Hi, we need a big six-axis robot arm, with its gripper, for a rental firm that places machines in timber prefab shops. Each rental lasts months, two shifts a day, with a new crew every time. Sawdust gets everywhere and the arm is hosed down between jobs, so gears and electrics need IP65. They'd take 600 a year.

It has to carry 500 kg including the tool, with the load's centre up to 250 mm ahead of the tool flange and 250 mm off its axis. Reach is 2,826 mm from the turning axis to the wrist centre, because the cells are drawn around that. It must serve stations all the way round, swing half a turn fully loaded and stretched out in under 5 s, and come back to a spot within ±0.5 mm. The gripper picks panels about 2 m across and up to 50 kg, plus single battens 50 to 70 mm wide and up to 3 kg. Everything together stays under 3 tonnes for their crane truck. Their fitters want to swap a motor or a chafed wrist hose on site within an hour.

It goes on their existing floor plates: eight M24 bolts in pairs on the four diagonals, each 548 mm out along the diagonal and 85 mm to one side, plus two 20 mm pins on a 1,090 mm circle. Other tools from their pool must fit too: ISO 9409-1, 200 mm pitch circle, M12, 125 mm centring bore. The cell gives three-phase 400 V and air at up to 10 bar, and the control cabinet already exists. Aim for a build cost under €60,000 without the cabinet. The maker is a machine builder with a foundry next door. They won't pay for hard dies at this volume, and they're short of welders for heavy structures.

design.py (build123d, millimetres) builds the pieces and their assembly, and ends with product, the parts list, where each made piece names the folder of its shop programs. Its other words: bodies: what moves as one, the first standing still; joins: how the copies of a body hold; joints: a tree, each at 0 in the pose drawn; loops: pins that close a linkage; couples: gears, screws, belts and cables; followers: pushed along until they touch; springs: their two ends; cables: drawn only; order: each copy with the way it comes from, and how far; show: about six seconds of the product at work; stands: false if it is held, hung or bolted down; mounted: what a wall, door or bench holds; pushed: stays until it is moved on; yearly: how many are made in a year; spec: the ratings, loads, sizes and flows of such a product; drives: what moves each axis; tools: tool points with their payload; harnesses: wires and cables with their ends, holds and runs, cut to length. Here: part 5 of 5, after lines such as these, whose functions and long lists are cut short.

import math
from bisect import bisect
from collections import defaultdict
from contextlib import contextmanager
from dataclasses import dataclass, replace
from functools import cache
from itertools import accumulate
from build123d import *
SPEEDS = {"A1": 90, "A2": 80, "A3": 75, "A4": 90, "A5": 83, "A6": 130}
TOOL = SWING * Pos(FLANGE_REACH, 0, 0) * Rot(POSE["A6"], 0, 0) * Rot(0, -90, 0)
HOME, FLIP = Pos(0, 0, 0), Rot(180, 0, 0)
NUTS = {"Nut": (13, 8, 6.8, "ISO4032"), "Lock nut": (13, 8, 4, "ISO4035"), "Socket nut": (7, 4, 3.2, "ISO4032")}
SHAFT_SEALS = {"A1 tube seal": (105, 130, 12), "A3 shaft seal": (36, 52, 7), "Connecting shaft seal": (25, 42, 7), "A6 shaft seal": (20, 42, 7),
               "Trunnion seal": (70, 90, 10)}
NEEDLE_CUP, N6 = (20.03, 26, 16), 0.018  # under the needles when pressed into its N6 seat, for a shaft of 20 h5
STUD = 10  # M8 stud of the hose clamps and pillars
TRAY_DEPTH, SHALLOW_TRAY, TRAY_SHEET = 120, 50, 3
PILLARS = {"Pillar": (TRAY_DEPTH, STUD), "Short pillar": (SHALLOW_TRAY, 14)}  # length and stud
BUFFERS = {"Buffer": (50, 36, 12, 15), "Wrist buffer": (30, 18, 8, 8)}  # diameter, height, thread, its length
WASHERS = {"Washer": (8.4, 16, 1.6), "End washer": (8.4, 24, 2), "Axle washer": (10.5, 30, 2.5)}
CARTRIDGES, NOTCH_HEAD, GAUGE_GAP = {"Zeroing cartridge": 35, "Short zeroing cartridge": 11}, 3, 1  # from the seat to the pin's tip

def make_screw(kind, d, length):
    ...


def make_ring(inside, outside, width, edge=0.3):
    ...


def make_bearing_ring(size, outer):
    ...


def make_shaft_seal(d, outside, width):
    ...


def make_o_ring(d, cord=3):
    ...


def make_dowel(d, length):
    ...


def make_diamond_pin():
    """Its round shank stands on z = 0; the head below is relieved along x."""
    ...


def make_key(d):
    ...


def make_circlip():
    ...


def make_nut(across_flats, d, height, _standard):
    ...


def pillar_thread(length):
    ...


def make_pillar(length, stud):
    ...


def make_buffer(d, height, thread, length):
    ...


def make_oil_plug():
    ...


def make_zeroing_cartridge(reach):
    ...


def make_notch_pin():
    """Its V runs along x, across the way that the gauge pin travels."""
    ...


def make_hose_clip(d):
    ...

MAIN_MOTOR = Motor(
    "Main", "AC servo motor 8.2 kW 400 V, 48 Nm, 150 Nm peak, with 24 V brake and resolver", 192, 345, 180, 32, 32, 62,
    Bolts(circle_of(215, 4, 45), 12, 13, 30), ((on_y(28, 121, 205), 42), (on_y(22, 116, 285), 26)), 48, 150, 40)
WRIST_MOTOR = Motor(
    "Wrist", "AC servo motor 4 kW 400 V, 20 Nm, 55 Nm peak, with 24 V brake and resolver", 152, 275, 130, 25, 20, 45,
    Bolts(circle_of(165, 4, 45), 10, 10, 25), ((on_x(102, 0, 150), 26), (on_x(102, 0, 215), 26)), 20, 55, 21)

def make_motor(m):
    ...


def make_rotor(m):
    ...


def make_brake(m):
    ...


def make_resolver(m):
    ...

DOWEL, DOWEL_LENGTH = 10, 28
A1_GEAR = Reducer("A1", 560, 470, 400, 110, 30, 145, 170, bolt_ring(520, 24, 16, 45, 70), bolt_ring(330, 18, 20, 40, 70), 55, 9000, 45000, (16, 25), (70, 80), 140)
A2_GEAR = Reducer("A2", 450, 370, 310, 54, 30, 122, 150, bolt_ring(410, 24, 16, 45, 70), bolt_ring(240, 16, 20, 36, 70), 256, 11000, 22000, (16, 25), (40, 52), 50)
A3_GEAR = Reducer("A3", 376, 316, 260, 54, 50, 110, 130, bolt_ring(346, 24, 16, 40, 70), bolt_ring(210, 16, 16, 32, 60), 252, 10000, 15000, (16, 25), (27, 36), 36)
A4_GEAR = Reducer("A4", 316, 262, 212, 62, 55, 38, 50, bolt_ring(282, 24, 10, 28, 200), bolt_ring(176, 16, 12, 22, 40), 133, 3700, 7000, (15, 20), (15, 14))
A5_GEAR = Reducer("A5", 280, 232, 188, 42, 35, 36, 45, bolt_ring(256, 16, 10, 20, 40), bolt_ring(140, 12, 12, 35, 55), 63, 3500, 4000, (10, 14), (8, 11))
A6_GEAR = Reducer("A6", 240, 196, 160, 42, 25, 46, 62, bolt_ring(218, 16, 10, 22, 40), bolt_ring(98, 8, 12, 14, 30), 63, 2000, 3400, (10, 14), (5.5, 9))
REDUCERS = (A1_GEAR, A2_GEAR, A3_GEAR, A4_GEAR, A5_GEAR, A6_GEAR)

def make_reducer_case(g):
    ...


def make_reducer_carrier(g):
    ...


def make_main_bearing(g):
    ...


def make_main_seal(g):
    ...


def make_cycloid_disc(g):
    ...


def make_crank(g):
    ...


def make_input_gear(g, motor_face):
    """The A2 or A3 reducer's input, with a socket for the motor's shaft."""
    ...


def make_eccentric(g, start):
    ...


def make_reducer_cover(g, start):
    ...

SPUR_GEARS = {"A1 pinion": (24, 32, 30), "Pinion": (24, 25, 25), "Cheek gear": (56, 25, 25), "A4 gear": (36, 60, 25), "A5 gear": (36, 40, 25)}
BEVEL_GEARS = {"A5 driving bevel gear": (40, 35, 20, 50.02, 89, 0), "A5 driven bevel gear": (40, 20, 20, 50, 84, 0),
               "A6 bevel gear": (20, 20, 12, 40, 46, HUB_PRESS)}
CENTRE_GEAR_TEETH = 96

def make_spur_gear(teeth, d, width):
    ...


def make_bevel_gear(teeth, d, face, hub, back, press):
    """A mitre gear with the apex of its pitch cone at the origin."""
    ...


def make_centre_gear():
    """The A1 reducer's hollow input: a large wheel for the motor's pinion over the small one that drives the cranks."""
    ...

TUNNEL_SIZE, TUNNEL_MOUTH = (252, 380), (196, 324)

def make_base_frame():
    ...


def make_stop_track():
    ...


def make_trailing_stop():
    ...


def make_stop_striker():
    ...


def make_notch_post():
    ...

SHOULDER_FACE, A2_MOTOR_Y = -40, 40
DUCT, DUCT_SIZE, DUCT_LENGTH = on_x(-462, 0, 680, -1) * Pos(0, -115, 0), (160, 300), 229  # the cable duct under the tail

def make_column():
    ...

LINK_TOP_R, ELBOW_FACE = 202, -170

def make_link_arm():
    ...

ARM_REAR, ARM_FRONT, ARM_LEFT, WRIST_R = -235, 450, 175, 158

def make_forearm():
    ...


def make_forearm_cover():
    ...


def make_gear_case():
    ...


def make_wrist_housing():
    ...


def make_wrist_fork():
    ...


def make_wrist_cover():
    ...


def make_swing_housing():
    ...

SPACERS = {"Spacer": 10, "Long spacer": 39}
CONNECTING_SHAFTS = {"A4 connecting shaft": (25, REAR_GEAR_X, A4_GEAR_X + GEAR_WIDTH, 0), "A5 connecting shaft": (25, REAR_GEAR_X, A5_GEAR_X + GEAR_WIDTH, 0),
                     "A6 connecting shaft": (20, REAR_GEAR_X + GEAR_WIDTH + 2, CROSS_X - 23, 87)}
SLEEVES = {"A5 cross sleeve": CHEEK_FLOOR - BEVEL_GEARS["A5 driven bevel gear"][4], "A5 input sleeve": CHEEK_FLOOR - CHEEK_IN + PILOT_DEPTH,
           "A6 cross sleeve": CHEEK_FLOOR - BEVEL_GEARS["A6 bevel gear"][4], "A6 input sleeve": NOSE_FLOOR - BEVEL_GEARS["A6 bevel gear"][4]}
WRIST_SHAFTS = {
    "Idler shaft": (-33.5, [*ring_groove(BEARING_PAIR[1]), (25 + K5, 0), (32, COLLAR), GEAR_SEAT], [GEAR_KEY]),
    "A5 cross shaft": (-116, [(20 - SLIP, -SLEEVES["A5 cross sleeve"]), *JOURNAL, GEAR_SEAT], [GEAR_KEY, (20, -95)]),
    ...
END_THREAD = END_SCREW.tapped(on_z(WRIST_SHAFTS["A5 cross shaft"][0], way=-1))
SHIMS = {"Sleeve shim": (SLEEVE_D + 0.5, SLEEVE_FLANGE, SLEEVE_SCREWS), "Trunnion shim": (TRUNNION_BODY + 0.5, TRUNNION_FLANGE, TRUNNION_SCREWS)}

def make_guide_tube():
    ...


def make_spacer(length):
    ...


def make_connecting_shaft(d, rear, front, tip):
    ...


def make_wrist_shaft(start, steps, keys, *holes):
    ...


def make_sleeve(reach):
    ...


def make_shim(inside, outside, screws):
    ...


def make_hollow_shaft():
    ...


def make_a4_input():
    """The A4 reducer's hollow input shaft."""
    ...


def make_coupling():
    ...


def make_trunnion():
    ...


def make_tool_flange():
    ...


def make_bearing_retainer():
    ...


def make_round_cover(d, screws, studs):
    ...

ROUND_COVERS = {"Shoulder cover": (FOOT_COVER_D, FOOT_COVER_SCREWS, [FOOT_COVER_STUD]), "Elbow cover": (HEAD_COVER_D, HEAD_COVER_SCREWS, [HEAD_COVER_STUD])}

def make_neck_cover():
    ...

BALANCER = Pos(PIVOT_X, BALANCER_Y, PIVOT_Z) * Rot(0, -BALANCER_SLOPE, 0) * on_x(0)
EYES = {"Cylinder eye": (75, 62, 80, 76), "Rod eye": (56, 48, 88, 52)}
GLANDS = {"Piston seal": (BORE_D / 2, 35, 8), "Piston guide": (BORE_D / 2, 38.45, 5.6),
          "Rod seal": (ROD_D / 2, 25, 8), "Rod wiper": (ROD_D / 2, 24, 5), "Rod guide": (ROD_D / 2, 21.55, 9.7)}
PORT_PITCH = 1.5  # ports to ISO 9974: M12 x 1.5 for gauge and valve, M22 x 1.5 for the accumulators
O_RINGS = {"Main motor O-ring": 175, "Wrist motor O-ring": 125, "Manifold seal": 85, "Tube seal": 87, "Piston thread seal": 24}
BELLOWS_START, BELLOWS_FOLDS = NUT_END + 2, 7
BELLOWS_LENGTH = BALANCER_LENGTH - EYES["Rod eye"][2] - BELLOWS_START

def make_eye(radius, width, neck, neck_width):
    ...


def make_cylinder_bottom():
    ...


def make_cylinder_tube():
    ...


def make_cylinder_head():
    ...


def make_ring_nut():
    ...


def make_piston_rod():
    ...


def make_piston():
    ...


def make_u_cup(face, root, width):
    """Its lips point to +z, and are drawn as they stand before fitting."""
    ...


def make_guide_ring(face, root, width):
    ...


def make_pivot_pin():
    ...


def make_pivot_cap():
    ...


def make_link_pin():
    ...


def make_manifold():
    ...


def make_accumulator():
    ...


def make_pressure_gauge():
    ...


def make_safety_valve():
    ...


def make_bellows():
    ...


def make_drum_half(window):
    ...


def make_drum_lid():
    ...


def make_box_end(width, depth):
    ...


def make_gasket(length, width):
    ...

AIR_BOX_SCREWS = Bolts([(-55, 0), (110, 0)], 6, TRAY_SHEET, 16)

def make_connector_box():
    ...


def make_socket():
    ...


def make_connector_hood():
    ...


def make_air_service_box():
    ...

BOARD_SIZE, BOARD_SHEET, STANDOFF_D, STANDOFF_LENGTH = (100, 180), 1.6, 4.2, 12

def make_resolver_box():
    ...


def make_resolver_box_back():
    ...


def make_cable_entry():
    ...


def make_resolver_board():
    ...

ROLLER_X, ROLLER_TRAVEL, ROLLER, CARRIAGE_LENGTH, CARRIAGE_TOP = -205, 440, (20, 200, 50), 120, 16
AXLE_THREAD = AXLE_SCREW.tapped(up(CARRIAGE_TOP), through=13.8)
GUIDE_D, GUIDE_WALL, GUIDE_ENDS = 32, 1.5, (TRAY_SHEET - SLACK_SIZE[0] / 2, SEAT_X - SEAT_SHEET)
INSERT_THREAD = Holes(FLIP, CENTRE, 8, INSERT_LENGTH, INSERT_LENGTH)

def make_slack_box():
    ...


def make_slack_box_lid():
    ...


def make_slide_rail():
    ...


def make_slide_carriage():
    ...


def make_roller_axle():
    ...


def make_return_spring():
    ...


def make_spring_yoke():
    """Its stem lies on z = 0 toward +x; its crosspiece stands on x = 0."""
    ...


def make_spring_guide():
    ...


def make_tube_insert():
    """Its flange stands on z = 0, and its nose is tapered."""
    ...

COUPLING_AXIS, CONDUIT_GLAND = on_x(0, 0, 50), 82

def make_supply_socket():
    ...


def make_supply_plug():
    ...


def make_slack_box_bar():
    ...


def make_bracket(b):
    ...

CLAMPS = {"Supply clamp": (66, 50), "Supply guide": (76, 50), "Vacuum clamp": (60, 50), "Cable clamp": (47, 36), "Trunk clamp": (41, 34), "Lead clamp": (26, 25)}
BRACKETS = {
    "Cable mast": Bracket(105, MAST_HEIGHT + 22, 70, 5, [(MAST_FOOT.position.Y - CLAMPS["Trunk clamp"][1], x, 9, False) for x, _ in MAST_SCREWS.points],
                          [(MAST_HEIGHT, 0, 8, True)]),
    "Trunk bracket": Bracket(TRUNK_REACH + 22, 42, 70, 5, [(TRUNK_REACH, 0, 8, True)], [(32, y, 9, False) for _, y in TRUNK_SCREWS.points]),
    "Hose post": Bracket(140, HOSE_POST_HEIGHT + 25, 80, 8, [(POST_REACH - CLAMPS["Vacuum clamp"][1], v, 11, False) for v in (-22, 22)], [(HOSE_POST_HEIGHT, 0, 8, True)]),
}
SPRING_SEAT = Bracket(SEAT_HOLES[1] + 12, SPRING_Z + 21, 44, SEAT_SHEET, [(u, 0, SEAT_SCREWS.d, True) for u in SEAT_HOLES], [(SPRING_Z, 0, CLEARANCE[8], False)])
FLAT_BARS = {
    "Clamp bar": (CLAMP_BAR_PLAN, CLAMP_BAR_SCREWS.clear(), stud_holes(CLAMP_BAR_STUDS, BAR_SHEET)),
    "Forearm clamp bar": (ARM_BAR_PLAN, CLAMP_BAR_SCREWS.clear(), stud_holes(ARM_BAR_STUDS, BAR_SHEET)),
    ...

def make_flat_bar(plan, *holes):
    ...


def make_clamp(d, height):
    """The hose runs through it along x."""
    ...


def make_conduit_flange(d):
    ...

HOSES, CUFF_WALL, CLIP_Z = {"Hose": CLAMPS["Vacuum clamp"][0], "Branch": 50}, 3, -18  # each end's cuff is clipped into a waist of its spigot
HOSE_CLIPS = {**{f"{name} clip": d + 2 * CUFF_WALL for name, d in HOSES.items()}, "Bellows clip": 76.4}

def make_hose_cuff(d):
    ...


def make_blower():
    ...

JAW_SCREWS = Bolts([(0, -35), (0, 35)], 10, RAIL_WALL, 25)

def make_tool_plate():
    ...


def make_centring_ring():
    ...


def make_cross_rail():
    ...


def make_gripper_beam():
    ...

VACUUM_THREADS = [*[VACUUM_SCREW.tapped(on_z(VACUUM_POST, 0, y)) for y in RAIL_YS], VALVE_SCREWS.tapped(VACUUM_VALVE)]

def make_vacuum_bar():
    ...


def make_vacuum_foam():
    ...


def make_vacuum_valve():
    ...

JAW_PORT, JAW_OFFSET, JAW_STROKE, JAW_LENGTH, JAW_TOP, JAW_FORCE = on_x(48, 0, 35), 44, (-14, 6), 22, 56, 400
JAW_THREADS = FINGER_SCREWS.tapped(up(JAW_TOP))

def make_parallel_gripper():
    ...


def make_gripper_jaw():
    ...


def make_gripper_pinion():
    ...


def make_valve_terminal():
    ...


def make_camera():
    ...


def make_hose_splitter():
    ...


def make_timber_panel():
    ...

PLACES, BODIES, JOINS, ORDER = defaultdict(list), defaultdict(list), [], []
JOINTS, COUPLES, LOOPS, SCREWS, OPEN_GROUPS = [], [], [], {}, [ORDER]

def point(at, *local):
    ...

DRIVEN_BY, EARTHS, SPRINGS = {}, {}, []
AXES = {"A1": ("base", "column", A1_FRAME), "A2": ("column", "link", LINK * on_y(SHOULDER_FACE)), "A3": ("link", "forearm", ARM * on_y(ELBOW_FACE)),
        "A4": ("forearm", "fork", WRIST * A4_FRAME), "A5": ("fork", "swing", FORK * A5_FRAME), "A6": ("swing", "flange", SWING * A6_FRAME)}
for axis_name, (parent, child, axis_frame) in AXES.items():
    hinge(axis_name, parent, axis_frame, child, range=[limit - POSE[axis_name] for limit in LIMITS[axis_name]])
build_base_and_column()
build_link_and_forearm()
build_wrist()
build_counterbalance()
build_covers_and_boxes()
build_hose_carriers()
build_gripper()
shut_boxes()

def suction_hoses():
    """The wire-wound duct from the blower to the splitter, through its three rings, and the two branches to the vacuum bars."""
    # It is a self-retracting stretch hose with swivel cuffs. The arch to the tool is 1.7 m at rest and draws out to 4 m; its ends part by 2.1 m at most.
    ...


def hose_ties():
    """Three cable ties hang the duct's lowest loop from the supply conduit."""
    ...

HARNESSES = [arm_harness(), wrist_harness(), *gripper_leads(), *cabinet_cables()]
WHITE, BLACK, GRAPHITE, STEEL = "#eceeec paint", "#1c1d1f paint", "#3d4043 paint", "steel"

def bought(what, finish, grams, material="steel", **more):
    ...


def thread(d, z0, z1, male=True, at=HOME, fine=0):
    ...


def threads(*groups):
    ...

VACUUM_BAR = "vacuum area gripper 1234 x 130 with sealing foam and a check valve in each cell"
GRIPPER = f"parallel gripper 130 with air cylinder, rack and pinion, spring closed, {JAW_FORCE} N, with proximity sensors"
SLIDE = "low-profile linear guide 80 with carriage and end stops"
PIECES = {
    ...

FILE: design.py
    "Slide carriage": bought(SLIDE, "zinc steel", 400, threads=threads(AXLE_THREAD)),
    "Conduit roller": bought("polyamide wheel 200 x 50, plain bore 20", "#e6e2d6 plastic", 850, "PA6"),
    "Tube insert": bought(f"ribbed threaded insert M8 with flange, for tube {GUIDE_D} x {GUIDE_WALL}", "zinc steel", 90, threads=threads(INSERT_THREAD)),
    "Supply socket": bought("round hybrid socket, 4 contacts and air, with conduit gland and M8 foot", BLACK, 450, "aluminium",
                            threads=[thread(8, 0, -STUD), thread(72, -20, -4, False, COUPLING_AXIS)]),
    "Supply plug": bought("round hybrid plug, 4 contacts and air, with conduit gland and M72 ring", BLACK, 320, "aluminium", threads=[thread(72, -20, -6, at=COUPLING_AXIS)]),
    "Shaft coupling": bought("keyed sleeve coupling 25/20", STEEL, 340),
    "Circlip": bought("circlip DIN 471 25x1.2", "blackened steel", 2, "spring steel", flexible=True),
    "Dowel": {"bought": f"ISO2338 {DOWEL}x{DOWEL_LENGTH}"},
    "Diamond pin": bought("hardened locating pin, shank 10 p6 x 14, diamond head 9.95 x 6", STEEL, 10),
    "Tool pin": {"bought": "ISO2338 12x30"},
    **{name: {"bought": f"{standard} M{d}"} for name, (_, d, _, standard) in NUTS.items()},
    "Standoff": {"bought": f"STANDOFF M3x{STANDOFF_LENGTH}"},
    **{name: bought(f"hexagon spacer pillar M8x{length}", "zinc steel", 1.1 * length, threads=[thread(8, 0, -stud), *threads(pillar_thread(length))])
       for name, (length, stud) in PILLARS.items()},
    "Oil plug": bought("magnetic oil plug M10 with self-sealing thread", STEEL, 5, threads=[thread(10, 0, -10)]),
    **{name: bought(f"gauge cartridge M10 x {reach} with sprung pin and cap", STEEL, 20 + reach / 3, threads=[thread(10, 0, -9)]) for name, reach in CARTRIDGES.items()},
    "Notch pin": bought("hardened reference notch pin for a gauge cartridge, knurled for an 8 H7 hole", STEEL, 5),
    **{name: bought(f"radial shaft seal {d}x{outside}x{width}", "black rubber", outside * width / 22, "rubber FKM") for name, (d, outside, width) in SHAFT_SEALS.items()},
    "Accumulator": bought("diaphragm accumulator 2.8 l, 330 bar, nitrogen, with sealing ring", GRAPHITE, 9500, threads=[thread(22, 0, -14, fine=PORT_PITCH)]),
    "Pressure gauge": bought("pressure gauge 63, 400 bar, on an elbow with sealing ring", "chrome", 320, threads=[thread(12, 0, -10, fine=PORT_PITCH)]),
    "Safety valve": bought("safety and filling valve 300 bar, with sealing ring", "zinc steel", 60, threads=[thread(12, 0, -10, fine=PORT_PITCH)]),
    "Bellows": bought("rod bellows 70/40, 50 to 380 long", "#3a3c3e rubber", 220, "rubber NBR"),
    "Socket": bought("heavy-duty connector 16 B, bulkhead housing with insert and spring locking levers, 690 V 40 A", "#8b8e90 paint", 260, "aluminium"),
    "Connector hood": bought("heavy-duty connector 16 B, hood with side gland", "#b9bbbc paint", 420, "aluminium"),
    "Air service box": bought("air filter and regulator in an enclosure, 10 bar", "#5c6063 paint", 3500, "aluminium", threads=threads(AIR_BOX_SCREWS.tapped(FLIP))),
    "Supply flange": bought("conduit flange 56", "black plastic", 140, "PA6"),
    "Cable flange": bought("conduit flange 36", "black plastic", 100, "PA6"),
    "Vacuum blower": bought("side-channel vacuum blower 400 V 1.5 kW, 250 mbar, with dust filter and relief valve", "#a4a8ab paint", 23500, "aluminium"),
    "Vacuum bar": bought(VACUUM_BAR, "aluminium", 7500, "aluminium", threads=threads(*VACUUM_THREADS)),
    "Vacuum foam": bought(VACUUM_BAR, "black rubber", 350, "foam"),
    "Vacuum valve": bought("3/2 vacuum valve 24 V 6 W, normally open, with non-return flap and vacuum switch", GRAPHITE, 900, "aluminium"),
    "Parallel gripper": bought(GRIPPER, GRAPHITE, 2200, "aluminium", threads=threads(JAW_SCREWS.tapped(FLIP))),
    "Gripper jaw": bought(GRIPPER, STEEL, 180, threads=threads(JAW_THREADS)),
    "Gripper pinion": bought(GRIPPER, STEEL, 11),
    "Valve terminal": bought("fieldbus valve terminal 24 V 12 W", GRAPHITE, 800, "aluminium"),
    "Camera": bought("industrial camera 24 V 4 W with lens and foot", BLACK, 350, "aluminium", threads=[thread(8, 0, -STUD)]),
    "Hose splitter": bought("Y hose connector 60/50/50", "#c9a184 plastic", 300, "PA6"),
    "Timber panel": bought("spruce veneer panel, the workpiece", "spruce", 45000, "spruce", prop=True),
}

# Motor turns to one turn of each axis.
RATIOS = {"A1": A1_GEAR.ratio * CENTRE_GEAR_TEETH / 24, "A2": A2_GEAR.ratio, "A3": A3_GEAR.ratio, "A4": A4_GEAR.ratio * 36 / 24,
          "A5": (A5_GEAR.ratio + 1) * 36 / 24 * 56 / 24, "A6": A6_GEAR.ratio * 56 / 24}
EFFICIENCY = 0.86


def drive(g, m):
    gain = RATIOS[g.axis] * EFFICIENCY
    # The A6 motor turns with A5 as well as with A4
    return {"joint": g.axis, "by": DRIVEN_BY[g.axis], "rated": round(min(g.rated, m.rated * gain)), "peak": round(min(2.5 * g.rated, m.peak * gain)),
            "speed": SPEEDS[g.axis], "brake": True, **({"with": "A4"} if g.axis > "A4" else {})}


# It takes a panel from the stack, lifts it, banks it into the swing over to the positioner, lays it down and comes back: six angles, the jaws, and seconds.
# The suction stays at 2.5 times what the panel's weight and inertia ask, or more.
WORK_CYCLE = [(66, 16, 8, 0, -24, -20, 6, 1.2), (66, 2, -2, 0, 0, 0, -14, 0.8), (-27, -10, -10, 20, 4, 40, -14, 1.6), (-120, -4, 0, 0, 4, 20, -14, 1.6),
              (-120, 12, 4, 0, -16, 20, 6, 0.7), (0, 0, 0, 0, 0, 0, 0, 2)]


def copies(name, shape):
    return [at * shape for at in PLACES[name]]


def screw_copies(name):
    return copies(name, make_screw(SCREWS[name].kind, SCREWS[name].d, SCREWS[name].length))


if __name__ == "__main__":
    assembly = Compound(children=[
        *copies("Base frame", make_base_frame()),  # Base frame
        *copies("Trailing stop", make_trailing_stop()),  # Trailing stop
        *copies("Stop track", make_stop_track()),  # Stop track
        *copies("Stop striker", make_stop_striker()),  # Stop striker
        *copies("Notch post", make_notch_post()),  # Notch post
        *copies("Notch pin", make_notch_pin()),  # Notch pin
        *copies("Column", make_column()),  # Column
        *copies("A1 tube seal", make_shaft_seal(*SHAFT_SEALS["A1 tube seal"])),  # A1 tube seal
        *copies("A1 centre gear", make_centre_gear()),  # A1 centre gear
        *copies("Bearing 61824 inner ring", make_bearing_ring("61824", outer=False)),  # Bearing 61824 inner ring
        *copies("Bearing 61824 outer ring", make_bearing_ring("61824", outer=True)),  # Bearing 61824 outer ring
        *copies("A1 input bearing inner ring", make_bearing_ring("61824", outer=False)),  # A1 input bearing inner ring
        *copies("A1 input bearing outer ring", make_bearing_ring("61824", outer=True)),  # A1 input bearing outer ring
        *copies("A1 reducer case", make_reducer_case(A1_GEAR)),  # A1 reducer case
        *copies("A1 reducer carrier", make_reducer_carrier(A1_GEAR)),  # A1 reducer carrier
        *copies("A1 main seal", make_main_seal(A1_GEAR)),  # A1 main seal
        *copies("A1 main bearing", make_main_bearing(A1_GEAR)),  # A1 main bearing
        *copies("A1 cycloid disc", make_cycloid_disc(A1_GEAR)),  # A1 cycloid disc
        *copies("A1 crank", make_crank(A1_GEAR)),  # A1 crank
        *copies("Guide tube", make_guide_tube()),  # Guide tube
        *copies("Dowel", make_dowel(DOWEL, DOWEL_LENGTH)),  # Dowel
        *copies("Diamond pin", make_diamond_pin()),  # Diamond pin
        *copies("Oil plug", make_oil_plug()),  # Oil plug
        *copies("Cable mast", make_bracket(BRACKETS["Cable mast"])),  # Cable mast
        *copies("Trunk clamp", make_clamp(*CLAMPS["Trunk clamp"])),  # Trunk clamp
        *copies("Lock nut", make_nut(*NUTS["Lock nut"])),  # Lock nut
        *copies("Main motor", make_motor(MAIN_MOTOR)),  # Main motor
        *copies("Main motor rotor", make_rotor(MAIN_MOTOR)),  # Main motor rotor
        *copies("Main motor brake", make_brake(MAIN_MOTOR)),  # Main motor brake
        *copies("Main motor resolver", make_resolver(MAIN_MOTOR)),  # Main motor resolver
        *copies("Main motor O-ring", make_o_ring(O_RINGS["Main motor O-ring"])),  # Main motor O-ring
        *copies("Key 10x8x25", make_key(32)),  # Key 10x8x25
        *copies("A1 pinion", make_spur_gear(*SPUR_GEARS["A1 pinion"])),  # A1 pinion
        *copies("Buffer", make_buffer(*BUFFERS["Buffer"])),  # Buffer
        *copies("Zeroing cartridge", make_zeroing_cartridge(CARTRIDGES["Zeroing cartridge"])),  # Zeroing cartridge
        *copies("Short zeroing cartridge", make_zeroing_cartridge(CARTRIDGES["Short zeroing cartridge"])),  # Short zeroing cartridge
        *copies("Gauge holder", make_flat_bar(*FLAT_BARS["Gauge holder"])),  # Gauge holder
        *copies("Pivot pin", make_pivot_pin()),  # Pivot pin
        *copies("A2 reducer case", make_reducer_case(A2_GEAR)),  # A2 reducer case
        *copies("A2 reducer carrier", make_reducer_carrier(A2_GEAR)),  # A2 reducer carrier
        *copies("A2 main seal", make_main_seal(A2_GEAR)),  # A2 main seal
        *copies("A2 main bearing", make_main_bearing(A2_GEAR)),  # A2 main bearing
        *copies("A2 cycloid disc", make_cycloid_disc(A2_GEAR)),  # A2 cycloid disc
        *copies("A2 crank", make_crank(A2_GEAR)),  # A2 crank
        *copies("Link arm", make_link_arm()),  # Link arm
        *copies("A2 input gear", make_input_gear(A2_GEAR, SHOULDER_FACE - A2_MOTOR_Y)),  # A2 input gear
        *copies("Forearm", make_forearm()),  # Forearm
        *copies("Forearm cover", make_forearm_cover()),  # Forearm cover
        *copies("A3 shaft seal", make_shaft_seal(*SHAFT_SEALS["A3 shaft seal"])),  # A3 shaft seal
        *copies("Connecting shaft seal", make_shaft_seal(*SHAFT_SEALS["Connecting shaft seal"])),  # Connecting shaft seal
        *copies("A6 shaft seal", make_shaft_seal(*SHAFT_SEALS["A6 shaft seal"])),  # A6 shaft seal
        *copies("A3 reducer case", make_reducer_case(A3_GEAR)),  # A3 reducer case
        *copies("A3 reducer carrier", make_reducer_carrier(A3_GEAR)),  # A3 reducer carrier
        *copies("A3 main seal", make_main_seal(A3_GEAR)),  # A3 main seal
        *copies("A3 main bearing", make_main_bearing(A3_GEAR)),  # A3 main bearing
        *copies("A3 cycloid disc", make_cycloid_disc(A3_GEAR)),  # A3 cycloid disc
        *copies("A3 crank", make_crank(A3_GEAR)),  # A3 crank
        *copies("A3 input shaft", make_input_gear(A3_GEAR, ELBOW_FACE - ARM_LEFT)),  # A3 input shaft
        *copies("Wrist housing", make_wrist_housing()),  # Wrist housing
        *copies("A5 connecting shaft", make_connecting_shaft(*CONNECTING_SHAFTS["A5 connecting shaft"])),  # A5 connecting shaft
        *copies("Bearing 6205 inner ring", make_bearing_ring("6205", outer=False)),  # Bearing 6205 inner ring
        *copies("Bearing 6205 outer ring", make_bearing_ring("6205", outer=True)),  # Bearing 6205 outer ring
        *copies("Spacer", make_spacer(SPACERS["Spacer"])),  # Spacer
        *copies("Key 8x7x20", make_key(25)),  # Key 8x7x20
        *copies("Pinion", make_spur_gear(*SPUR_GEARS["Pinion"])),  # Pinion
        *copies("Hollow shaft", make_hollow_shaft()),  # Hollow shaft
        *copies("Needle bearing", make_ring(*NEEDLE_CUP)),  # Needle bearing
        *copies("Bearing 6007 inner ring", make_bearing_ring("6007", outer=False)),  # Bearing 6007 inner ring
        *copies("Bearing 6007 outer ring", make_bearing_ring("6007", outer=True)),  # Bearing 6007 outer ring
        *copies("A5 gear", make_spur_gear(*SPUR_GEARS["A5 gear"])),  # A5 gear
        *copies("A4 connecting shaft", make_connecting_shaft(*CONNECTING_SHAFTS["A4 connecting shaft"])),  # A4 connecting shaft
        *copies("Long spacer", make_spacer(SPACERS["Long spacer"])),  # Long spacer
        *copies("A4 input shaft", make_a4_input()),  # A4 input shaft
        *copies("A4 reducer case", make_reducer_case(A4_GEAR)),  # A4 reducer case
        *copies("A4 reducer carrier", make_reducer_carrier(A4_GEAR)),  # A4 reducer carrier
        *copies("A4 main seal", make_main_seal(A4_GEAR)),  # A4 main seal
        *copies("A4 main bearing", make_main_bearing(A4_GEAR)),  # A4 main bearing
        *copies("A4 cycloid disc", make_cycloid_disc(A4_GEAR)),  # A4 cycloid disc
        *copies("Key 10x8x22", make_key(60)),  # Key 10x8x22
        *copies("A4 gear", make_spur_gear(*SPUR_GEARS["A4 gear"])),  # A4 gear
        *copies("Wrist fork", make_wrist_fork()),  # Wrist fork
        *copies("A5 driving bevel gear", make_bevel_gear(*BEVEL_GEARS["A5 driving bevel gear"])),  # A5 driving bevel gear
        *copies("Bearing 6010 inner ring", make_bearing_ring("6010", outer=False)),  # Bearing 6010 inner ring
        *copies("Bearing 6010 outer ring", make_bearing_ring("6010", outer=True)),  # Bearing 6010 outer ring
        *copies("A6 connecting shaft", make_connecting_shaft(*CONNECTING_SHAFTS["A6 connecting shaft"])),  # A6 connecting shaft
        *copies("Key 6x6x18", make_key(20)),  # Key 6x6x18
        *copies("A6 bevel gear", make_bevel_gear(*BEVEL_GEARS["A6 bevel gear"])),  # A6 bevel gear
        *copies("A5 driven bevel gear", make_bevel_gear(*BEVEL_GEARS["A5 driven bevel gear"])),  # A5 driven bevel gear
        *copies("A5 cross shaft", make_wrist_shaft(*WRIST_SHAFTS["A5 cross shaft"], END_THREAD)),  # A5 cross shaft
        *copies("A5 cross sleeve", make_sleeve(SLEEVES["A5 cross sleeve"])),  # A5 cross sleeve
        *copies("A5 input sleeve", make_sleeve(SLEEVES["A5 input sleeve"])),  # A5 input sleeve
        *copies("A6 cross sleeve", make_sleeve(SLEEVES["A6 cross sleeve"])),  # A6 cross sleeve
        *copies("A6 input sleeve", make_sleeve(SLEEVES["A6 input sleeve"])),  # A6 input sleeve
        *copies("Sleeve shim", make_shim(*SHIMS["Sleeve shim"])),  # Sleeve shim
        *copies("Trunnion shim", make_shim(*SHIMS["Trunnion shim"])),  # Trunnion shim
        *copies("End washer", make_ring(*WASHERS["End washer"], 0.1)),  # End washer
        *copies("Circlip", make_circlip()),  # Circlip
        *copies("Bearing retainer", make_bearing_retainer()),  # Bearing retainer
        *copies("Idler shaft", make_wrist_shaft(*WRIST_SHAFTS["Idler shaft"])),  # Idler shaft
        *copies("Cheek gear", make_spur_gear(*SPUR_GEARS["Cheek gear"])),  # Cheek gear
        *copies("A6 cross shaft", make_wrist_shaft(*WRIST_SHAFTS["A6 cross shaft"])),  # A6 cross shaft
        *copies("Bearing 6004 inner ring", make_bearing_ring("6004", outer=False)),  # Bearing 6004 inner ring
        *copies("Bearing 6004 outer ring", make_bearing_ring("6004", outer=True)),  # Bearing 6004 outer ring
        *copies("Neck cover", make_neck_cover()),  # Neck cover
        *copies("Wrist buffer", make_buffer(*BUFFERS["Wrist buffer"])),  # Wrist buffer
        *copies("Swing housing", make_swing_housing()),  # Swing housing
        *copies("Trunnion seal", make_shaft_seal(*SHAFT_SEALS["Trunnion seal"])),  # Trunnion seal
        *copies("Bearing 6018 inner ring", make_bearing_ring("6018", outer=False)),  # Bearing 6018 inner ring
        *copies("Bearing 6018 outer ring", make_bearing_ring("6018", outer=True)),  # Bearing 6018 outer ring
        *copies("A6 input shaft", make_wrist_shaft(*WRIST_SHAFTS["A6 input shaft"])),  # A6 input shaft
        *copies("A6 eccentric", make_eccentric(A6_GEAR, A6_GEAR.rear)),  # A6 eccentric
        *copies("A6 reducer case", make_reducer_case(A6_GEAR)),  # A6 reducer case
        *copies("A6 reducer carrier", make_reducer_carrier(A6_GEAR)),  # A6 reducer carrier
        *copies("A6 main seal", make_main_seal(A6_GEAR)),  # A6 main seal
        *copies("A6 main bearing", make_main_bearing(A6_GEAR)),  # A6 main bearing
        *copies("A6 cycloid disc", make_cycloid_disc(A6_GEAR)),  # A6 cycloid disc
        *copies("Tool flange", make_tool_flange()),  # Tool flange
        *copies("A5 eccentric", make_eccentric(A5_GEAR, -20)),  # A5 eccentric
        *copies("A5 reducer cover", make_reducer_cover(A5_GEAR, -20)),  # A5 reducer cover
        *copies("A5 reducer case", make_reducer_case(A5_GEAR)),  # A5 reducer case
        *copies("A5 reducer carrier", make_reducer_carrier(A5_GEAR)),  # A5 reducer carrier
        *copies("A5 main seal", make_main_seal(A5_GEAR)),  # A5 main seal
        *copies("A5 main bearing", make_main_bearing(A5_GEAR)),  # A5 main bearing
        *copies("A5 cycloid disc", make_cycloid_disc(A5_GEAR)),  # A5 cycloid disc
        *copies("A5 input shaft", make_wrist_shaft(*WRIST_SHAFTS["A5 input shaft"])),  # A5 input shaft
        *copies("Trunnion", make_trunnion()),  # Trunnion
        *copies("Wrist cover", make_wrist_cover()),  # Wrist cover
        *copies("Gear case", make_gear_case()),  # Gear case
        *copies("Wrist motor", make_motor(WRIST_MOTOR)),  # Wrist motor
        *copies("Wrist motor rotor", make_rotor(WRIST_MOTOR)),  # Wrist motor rotor
        *copies("Wrist motor brake", make_brake(WRIST_MOTOR)),  # Wrist motor brake
        *copies("Wrist motor resolver", make_resolver(WRIST_MOTOR)),  # Wrist motor resolver
        *copies("Wrist motor O-ring", make_o_ring(O_RINGS["Wrist motor O-ring"])),  # Wrist motor O-ring
        *copies("Shaft coupling", make_coupling()),  # Shaft coupling
        *copies("Cylinder head", make_cylinder_head()),  # Cylinder head
        *copies("Rod seal", make_u_cup(*GLANDS["Rod seal"])),  # Rod seal
        *copies("Rod wiper", make_u_cup(*GLANDS["Rod wiper"])),  # Rod wiper
        *copies("Rod guide", make_guide_ring(*GLANDS["Rod guide"])),  # Rod guide
        *copies("Manifold seal", make_o_ring(O_RINGS["Manifold seal"])),  # Manifold seal
        *copies("Manifold", make_manifold()),  # Manifold
        *copies("Ring nut", make_ring_nut()),  # Ring nut
        *copies("Piston rod", make_piston_rod()),  # Piston rod
        *copies("Piston thread seal", make_o_ring(O_RINGS["Piston thread seal"])),  # Piston thread seal
        *copies("Piston", make_piston()),  # Piston
        *copies("Piston seal", make_u_cup(*GLANDS["Piston seal"])),  # Piston seal
        *copies("Piston guide", make_guide_ring(*GLANDS["Piston guide"])),  # Piston guide
        *copies("Tube seal", make_o_ring(O_RINGS["Tube seal"])),  # Tube seal
        *copies("Cylinder tube", make_cylinder_tube()),  # Cylinder tube
        *copies("Cylinder bottom", make_cylinder_bottom()),  # Cylinder bottom
        *copies("Cylinder eye", make_eye(*EYES["Cylinder eye"])),  # Cylinder eye
        *copies("Bellows", make_bellows()),  # Bellows
        *copies("Bellows clip", make_hose_clip(HOSE_CLIPS["Bellows clip"])),  # Bellows clip
        *copies("Rod eye", make_eye(*EYES["Rod eye"])),  # Rod eye
        *copies("Bearing SL045010 inner ring", make_bearing_ring("SL045010", outer=False)),  # Bearing SL045010 inner ring
        *copies("Bearing SL045010 outer ring", make_bearing_ring("SL045010", outer=True)),  # Bearing SL045010 outer ring
        *copies("Accumulator", make_accumulator()),  # Accumulator
        *copies("Pressure gauge", make_pressure_gauge()),  # Pressure gauge
        *copies("Safety valve", make_safety_valve()),  # Safety valve
        *copies("Pivot cap", make_pivot_cap()),  # Pivot cap
        *copies("Link pin", make_link_pin()),  # Link pin
        *copies("Front drum", make_drum_half(window=False)),  # Front drum
        *copies("Drum lid", make_drum_lid()),  # Drum lid
        *copies("Rear drum", make_drum_half(window=True)),  # Rear drum
        *copies("Trunk bracket", make_bracket(BRACKETS["Trunk bracket"])),  # Trunk bracket
        *copies("Pillar", make_pillar(*PILLARS["Pillar"])),  # Pillar
        *copies("Connector box", make_connector_box()),  # Connector box
        *copies("Connector box end", make_box_end(TUNNEL_SIZE[1], TRAY_DEPTH)),  # Connector box end
        *copies("Connector box gasket", make_gasket(*TUNNEL_SIZE)),  # Connector box gasket
        *copies("Washer", make_ring(*WASHERS["Washer"], 0.1)),  # Washer
        *copies("Socket", make_socket()),  # Socket
        *copies("Socket nut", make_nut(*NUTS["Socket nut"])),  # Socket nut
        *copies("Nut", make_nut(*NUTS["Nut"])),  # Nut
        *copies("Air service box", make_air_service_box()),  # Air service box
        *copies("Connector hood", make_connector_hood()),  # Connector hood
        *copies("Short pillar", make_pillar(*PILLARS["Short pillar"])),  # Short pillar
        *copies("Resolver box", make_resolver_box()),  # Resolver box
        *copies("Resolver box end", make_box_end(DUCT_SIZE[1], SHALLOW_TRAY)),  # Resolver box end
        *copies("Resolver box back", make_resolver_box_back()),  # Resolver box back
        *copies("Resolver box gasket", make_gasket(*DUCT_SIZE)),  # Resolver box gasket
        *copies("Cable entry", make_cable_entry()),  # Cable entry
        *copies("Standoff", make_ring(3, STANDOFF_D, STANDOFF_LENGTH, 0.05)),  # Standoff
        *copies("Resolver board", make_resolver_board()),  # Resolver board
        *copies("Shoulder cover", make_round_cover(*ROUND_COVERS["Shoulder cover"])),  # Shoulder cover
        *copies("Elbow cover", make_round_cover(*ROUND_COVERS["Elbow cover"])),  # Elbow cover
        *copies("Supply flange", make_conduit_flange(CLAMPS["Supply clamp"][0])),  # Supply flange
        *copies("Cable flange", make_conduit_flange(CLAMPS["Cable clamp"][0])),  # Cable flange
        *copies("Column clamp bar", make_flat_bar(*FLAT_BARS["Column clamp bar"])),  # Column clamp bar
        *copies("Cable clamp", make_clamp(*CLAMPS["Cable clamp"])),  # Cable clamp
        *copies("Clamp bar", make_flat_bar(*FLAT_BARS["Clamp bar"])),  # Clamp bar
        *copies("Forearm clamp bar", make_flat_bar(*FLAT_BARS["Forearm clamp bar"])),  # Forearm clamp bar
        *copies("Supply clamp", make_clamp(*CLAMPS["Supply clamp"])),  # Supply clamp
        *copies("Vacuum clamp", make_clamp(*CLAMPS["Vacuum clamp"])),  # Vacuum clamp
        *copies("Slack box bar", make_slack_box_bar()),  # Slack box bar
        *copies("Lead clamp", make_clamp(*CLAMPS["Lead clamp"])),  # Lead clamp
        *copies("Slack box", make_slack_box()),  # Slack box
        *copies("Slide rail", make_slide_rail()),  # Slide rail
        *copies("Slide carriage", make_slide_carriage()),  # Slide carriage
        *copies("Conduit roller", make_ring(*ROLLER, 2)),  # Conduit roller
        *copies("Roller axle", make_roller_axle()),  # Roller axle
        *copies("Axle washer", make_ring(*WASHERS["Axle washer"], 0.1)),  # Axle washer
        *copies("Return spring", make_return_spring()),  # Return spring
        *copies("Spring yoke", make_spring_yoke()),  # Spring yoke
        *copies("Spring guide", make_spring_guide()),  # Spring guide
        *copies("Tube insert", make_tube_insert()),  # Tube insert
        *copies("Spring seat", make_bracket(SPRING_SEAT)),  # Spring seat
        *copies("Supply socket", make_supply_socket()),  # Supply socket
        *copies("Supply plug", make_supply_plug()),  # Supply plug
        *copies("Supply guide", make_clamp(*CLAMPS["Supply guide"])),  # Supply guide
        *copies("Slack box lid", make_slack_box_lid()),  # Slack box lid
        *copies("Vacuum blower", make_blower()),  # Vacuum blower
        *copies("Hose cuff", make_hose_cuff(HOSES["Hose"])),  # Hose cuff
        *copies("Hose clip", make_hose_clip(HOSE_CLIPS["Hose clip"])),  # Hose clip
        *copies("Branch cuff", make_hose_cuff(HOSES["Branch"])),  # Branch cuff
        *copies("Branch clip", make_hose_clip(HOSE_CLIPS["Branch clip"])),  # Branch clip
        *copies("Tool pin", make_dowel(12, 30)),  # Tool pin
        *copies("Gripper beam", make_gripper_beam()),  # Gripper beam
        *copies("Parallel gripper", make_parallel_gripper()),  # Parallel gripper
        *copies("Gripper jaw", make_gripper_jaw()),  # Gripper jaw
        *copies("Gripper pinion", make_gripper_pinion()),  # Gripper pinion
        *copies("Gripper finger", make_flat_bar(*FLAT_BARS["Gripper finger"])),  # Gripper finger
        *copies("Cross rail", make_cross_rail()),  # Cross rail
        *copies("Tool plate", make_tool_plate()),  # Tool plate
        *copies("Centring ring", make_centring_ring()),  # Centring ring
        *copies("Vacuum bar", make_vacuum_bar()),  # Vacuum bar

        *copies("Vacuum foam", make_vacuum_foam()),  # Vacuum foam
        *copies("Vacuum valve", make_vacuum_valve()),  # Vacuum valve
        *copies("Hose post", make_bracket(BRACKETS["Hose post"])),  # Hose post
        *copies("Hose splitter", make_hose_splitter()),  # Hose splitter
        *copies("Valve terminal", make_valve_terminal()),  # Valve terminal
        *copies("Camera", make_camera()),  # Camera
        *copies("Timber panel", make_timber_panel()),  # Timber panel
        *screw_copies("Button screw M6x12"),  # Button screw M6x12
        *screw_copies("Button screw M6x20"),  # Button screw M6x20
        *screw_copies("Button screw M8x12"),  # Button screw M8x12
        *screw_copies("Button screw M8x16"),  # Button screw M8x16
        *screw_copies("Screw M3x6"),  # Screw M3x6
        *screw_copies("Screw M4x12"),  # Screw M4x12
        *screw_copies("Screw M6x16"),  # Screw M6x16
        *screw_copies("Screw M6x20"),  # Screw M6x20
        *screw_copies("Screw M6x25"),  # Screw M6x25
        *screw_copies("Screw M6x70"),  # Screw M6x70
        *screw_copies("Screw M8x16"),  # Screw M8x16
        *screw_copies("Screw M8x20"),  # Screw M8x20
        *screw_copies("Screw M8x25"),  # Screw M8x25
        *screw_copies("Screw M10x16"),  # Screw M10x16
        *screw_copies("Screw M10x20"),  # Screw M10x20
        *screw_copies("Screw M10x25"),  # Screw M10x25
        *screw_copies("Screw M10x30"),  # Screw M10x30
        *screw_copies("Screw M10x40"),  # Screw M10x40
        *screw_copies("Screw M10x70"),  # Screw M10x70
        *screw_copies("Screw M10x200"),  # Screw M10x200
        *screw_copies("Screw M12x30"),  # Screw M12x30
        *screw_copies("Screw M12x40"),  # Screw M12x40
        *screw_copies("Screw M12x55"),  # Screw M12x55
        *screw_copies("Screw M12x90"),  # Screw M12x90
        *screw_copies("Screw M12x100"),  # Screw M12x100
        *screw_copies("Screw M16x60"),  # Screw M16x60
        *screw_copies("Screw M16x70"),  # Screw M16x70
        *screw_copies("Screw M16x90"),  # Screw M16x90
        *screw_copies("Screw M20x70"),  # Screw M20x70
    ])

product = {
    "name": "Six-axis industrial robot arm, 500 kg",
    "yearly": 600,
    "pieces": PIECES,
    "bodies": dict(BODIES),
    "joins": JOINS,
    "joints": JOINTS,
    "couples": COUPLES,
    "loops": LOOPS,
    "followers": [{"joint": "trailing stop", "between": ["Trailing stop-1", "Stop striker-1"], "pushed": True}],
    # The nitrogen in the accumulators is the spring, and pulls the rod in through the oil; the bellows only follows its stroke
    "springs": [{"copy": "Bellows-1", "from": ["cylinder", point(BALANCER, 0, 0, BELLOWS_START)], "to": ["rod", point(BALANCER, 0, 0, BELLOWS_START + BELLOWS_LENGTH)]}, *SPRINGS],
    "drives": [*[drive(g, MAIN_MOTOR if g.sun else WRIST_MOTOR) for g in REDUCERS],
               *[{"joint": jaw, "by": DRIVEN_BY[jaw], "rated": JAW_FORCE, "peak": JAW_FORCE, "speed": 100} for jaw in ("jaw 1", "jaw 2")]],
    "tools": [{"on": "Tool flange-1", "at": point(TOOL), "payload_kg": 500}],
    "harnesses": HARNESSES,
    "cables": [*suction_hoses(), *hose_ties()],
    "order": ORDER,
    "show": [{"move": dict(zip(AXES, angles)) | {"jaw 1": jaws, "jaw 2": jaws}, "seconds": seconds} for *angles, jaws, seconds in WORK_CYCLE],
    "stands": False,
    "mounted": ["Base frame-1"],
    # 2,385 kg for the arm, and an estimate of 130 kg for gripper, blower and panel.
    "spec": {"grams": 2_515_000, "volts": 400, "loads": [{"in": "Cylinder tube-1", "bar": 300}]},
}
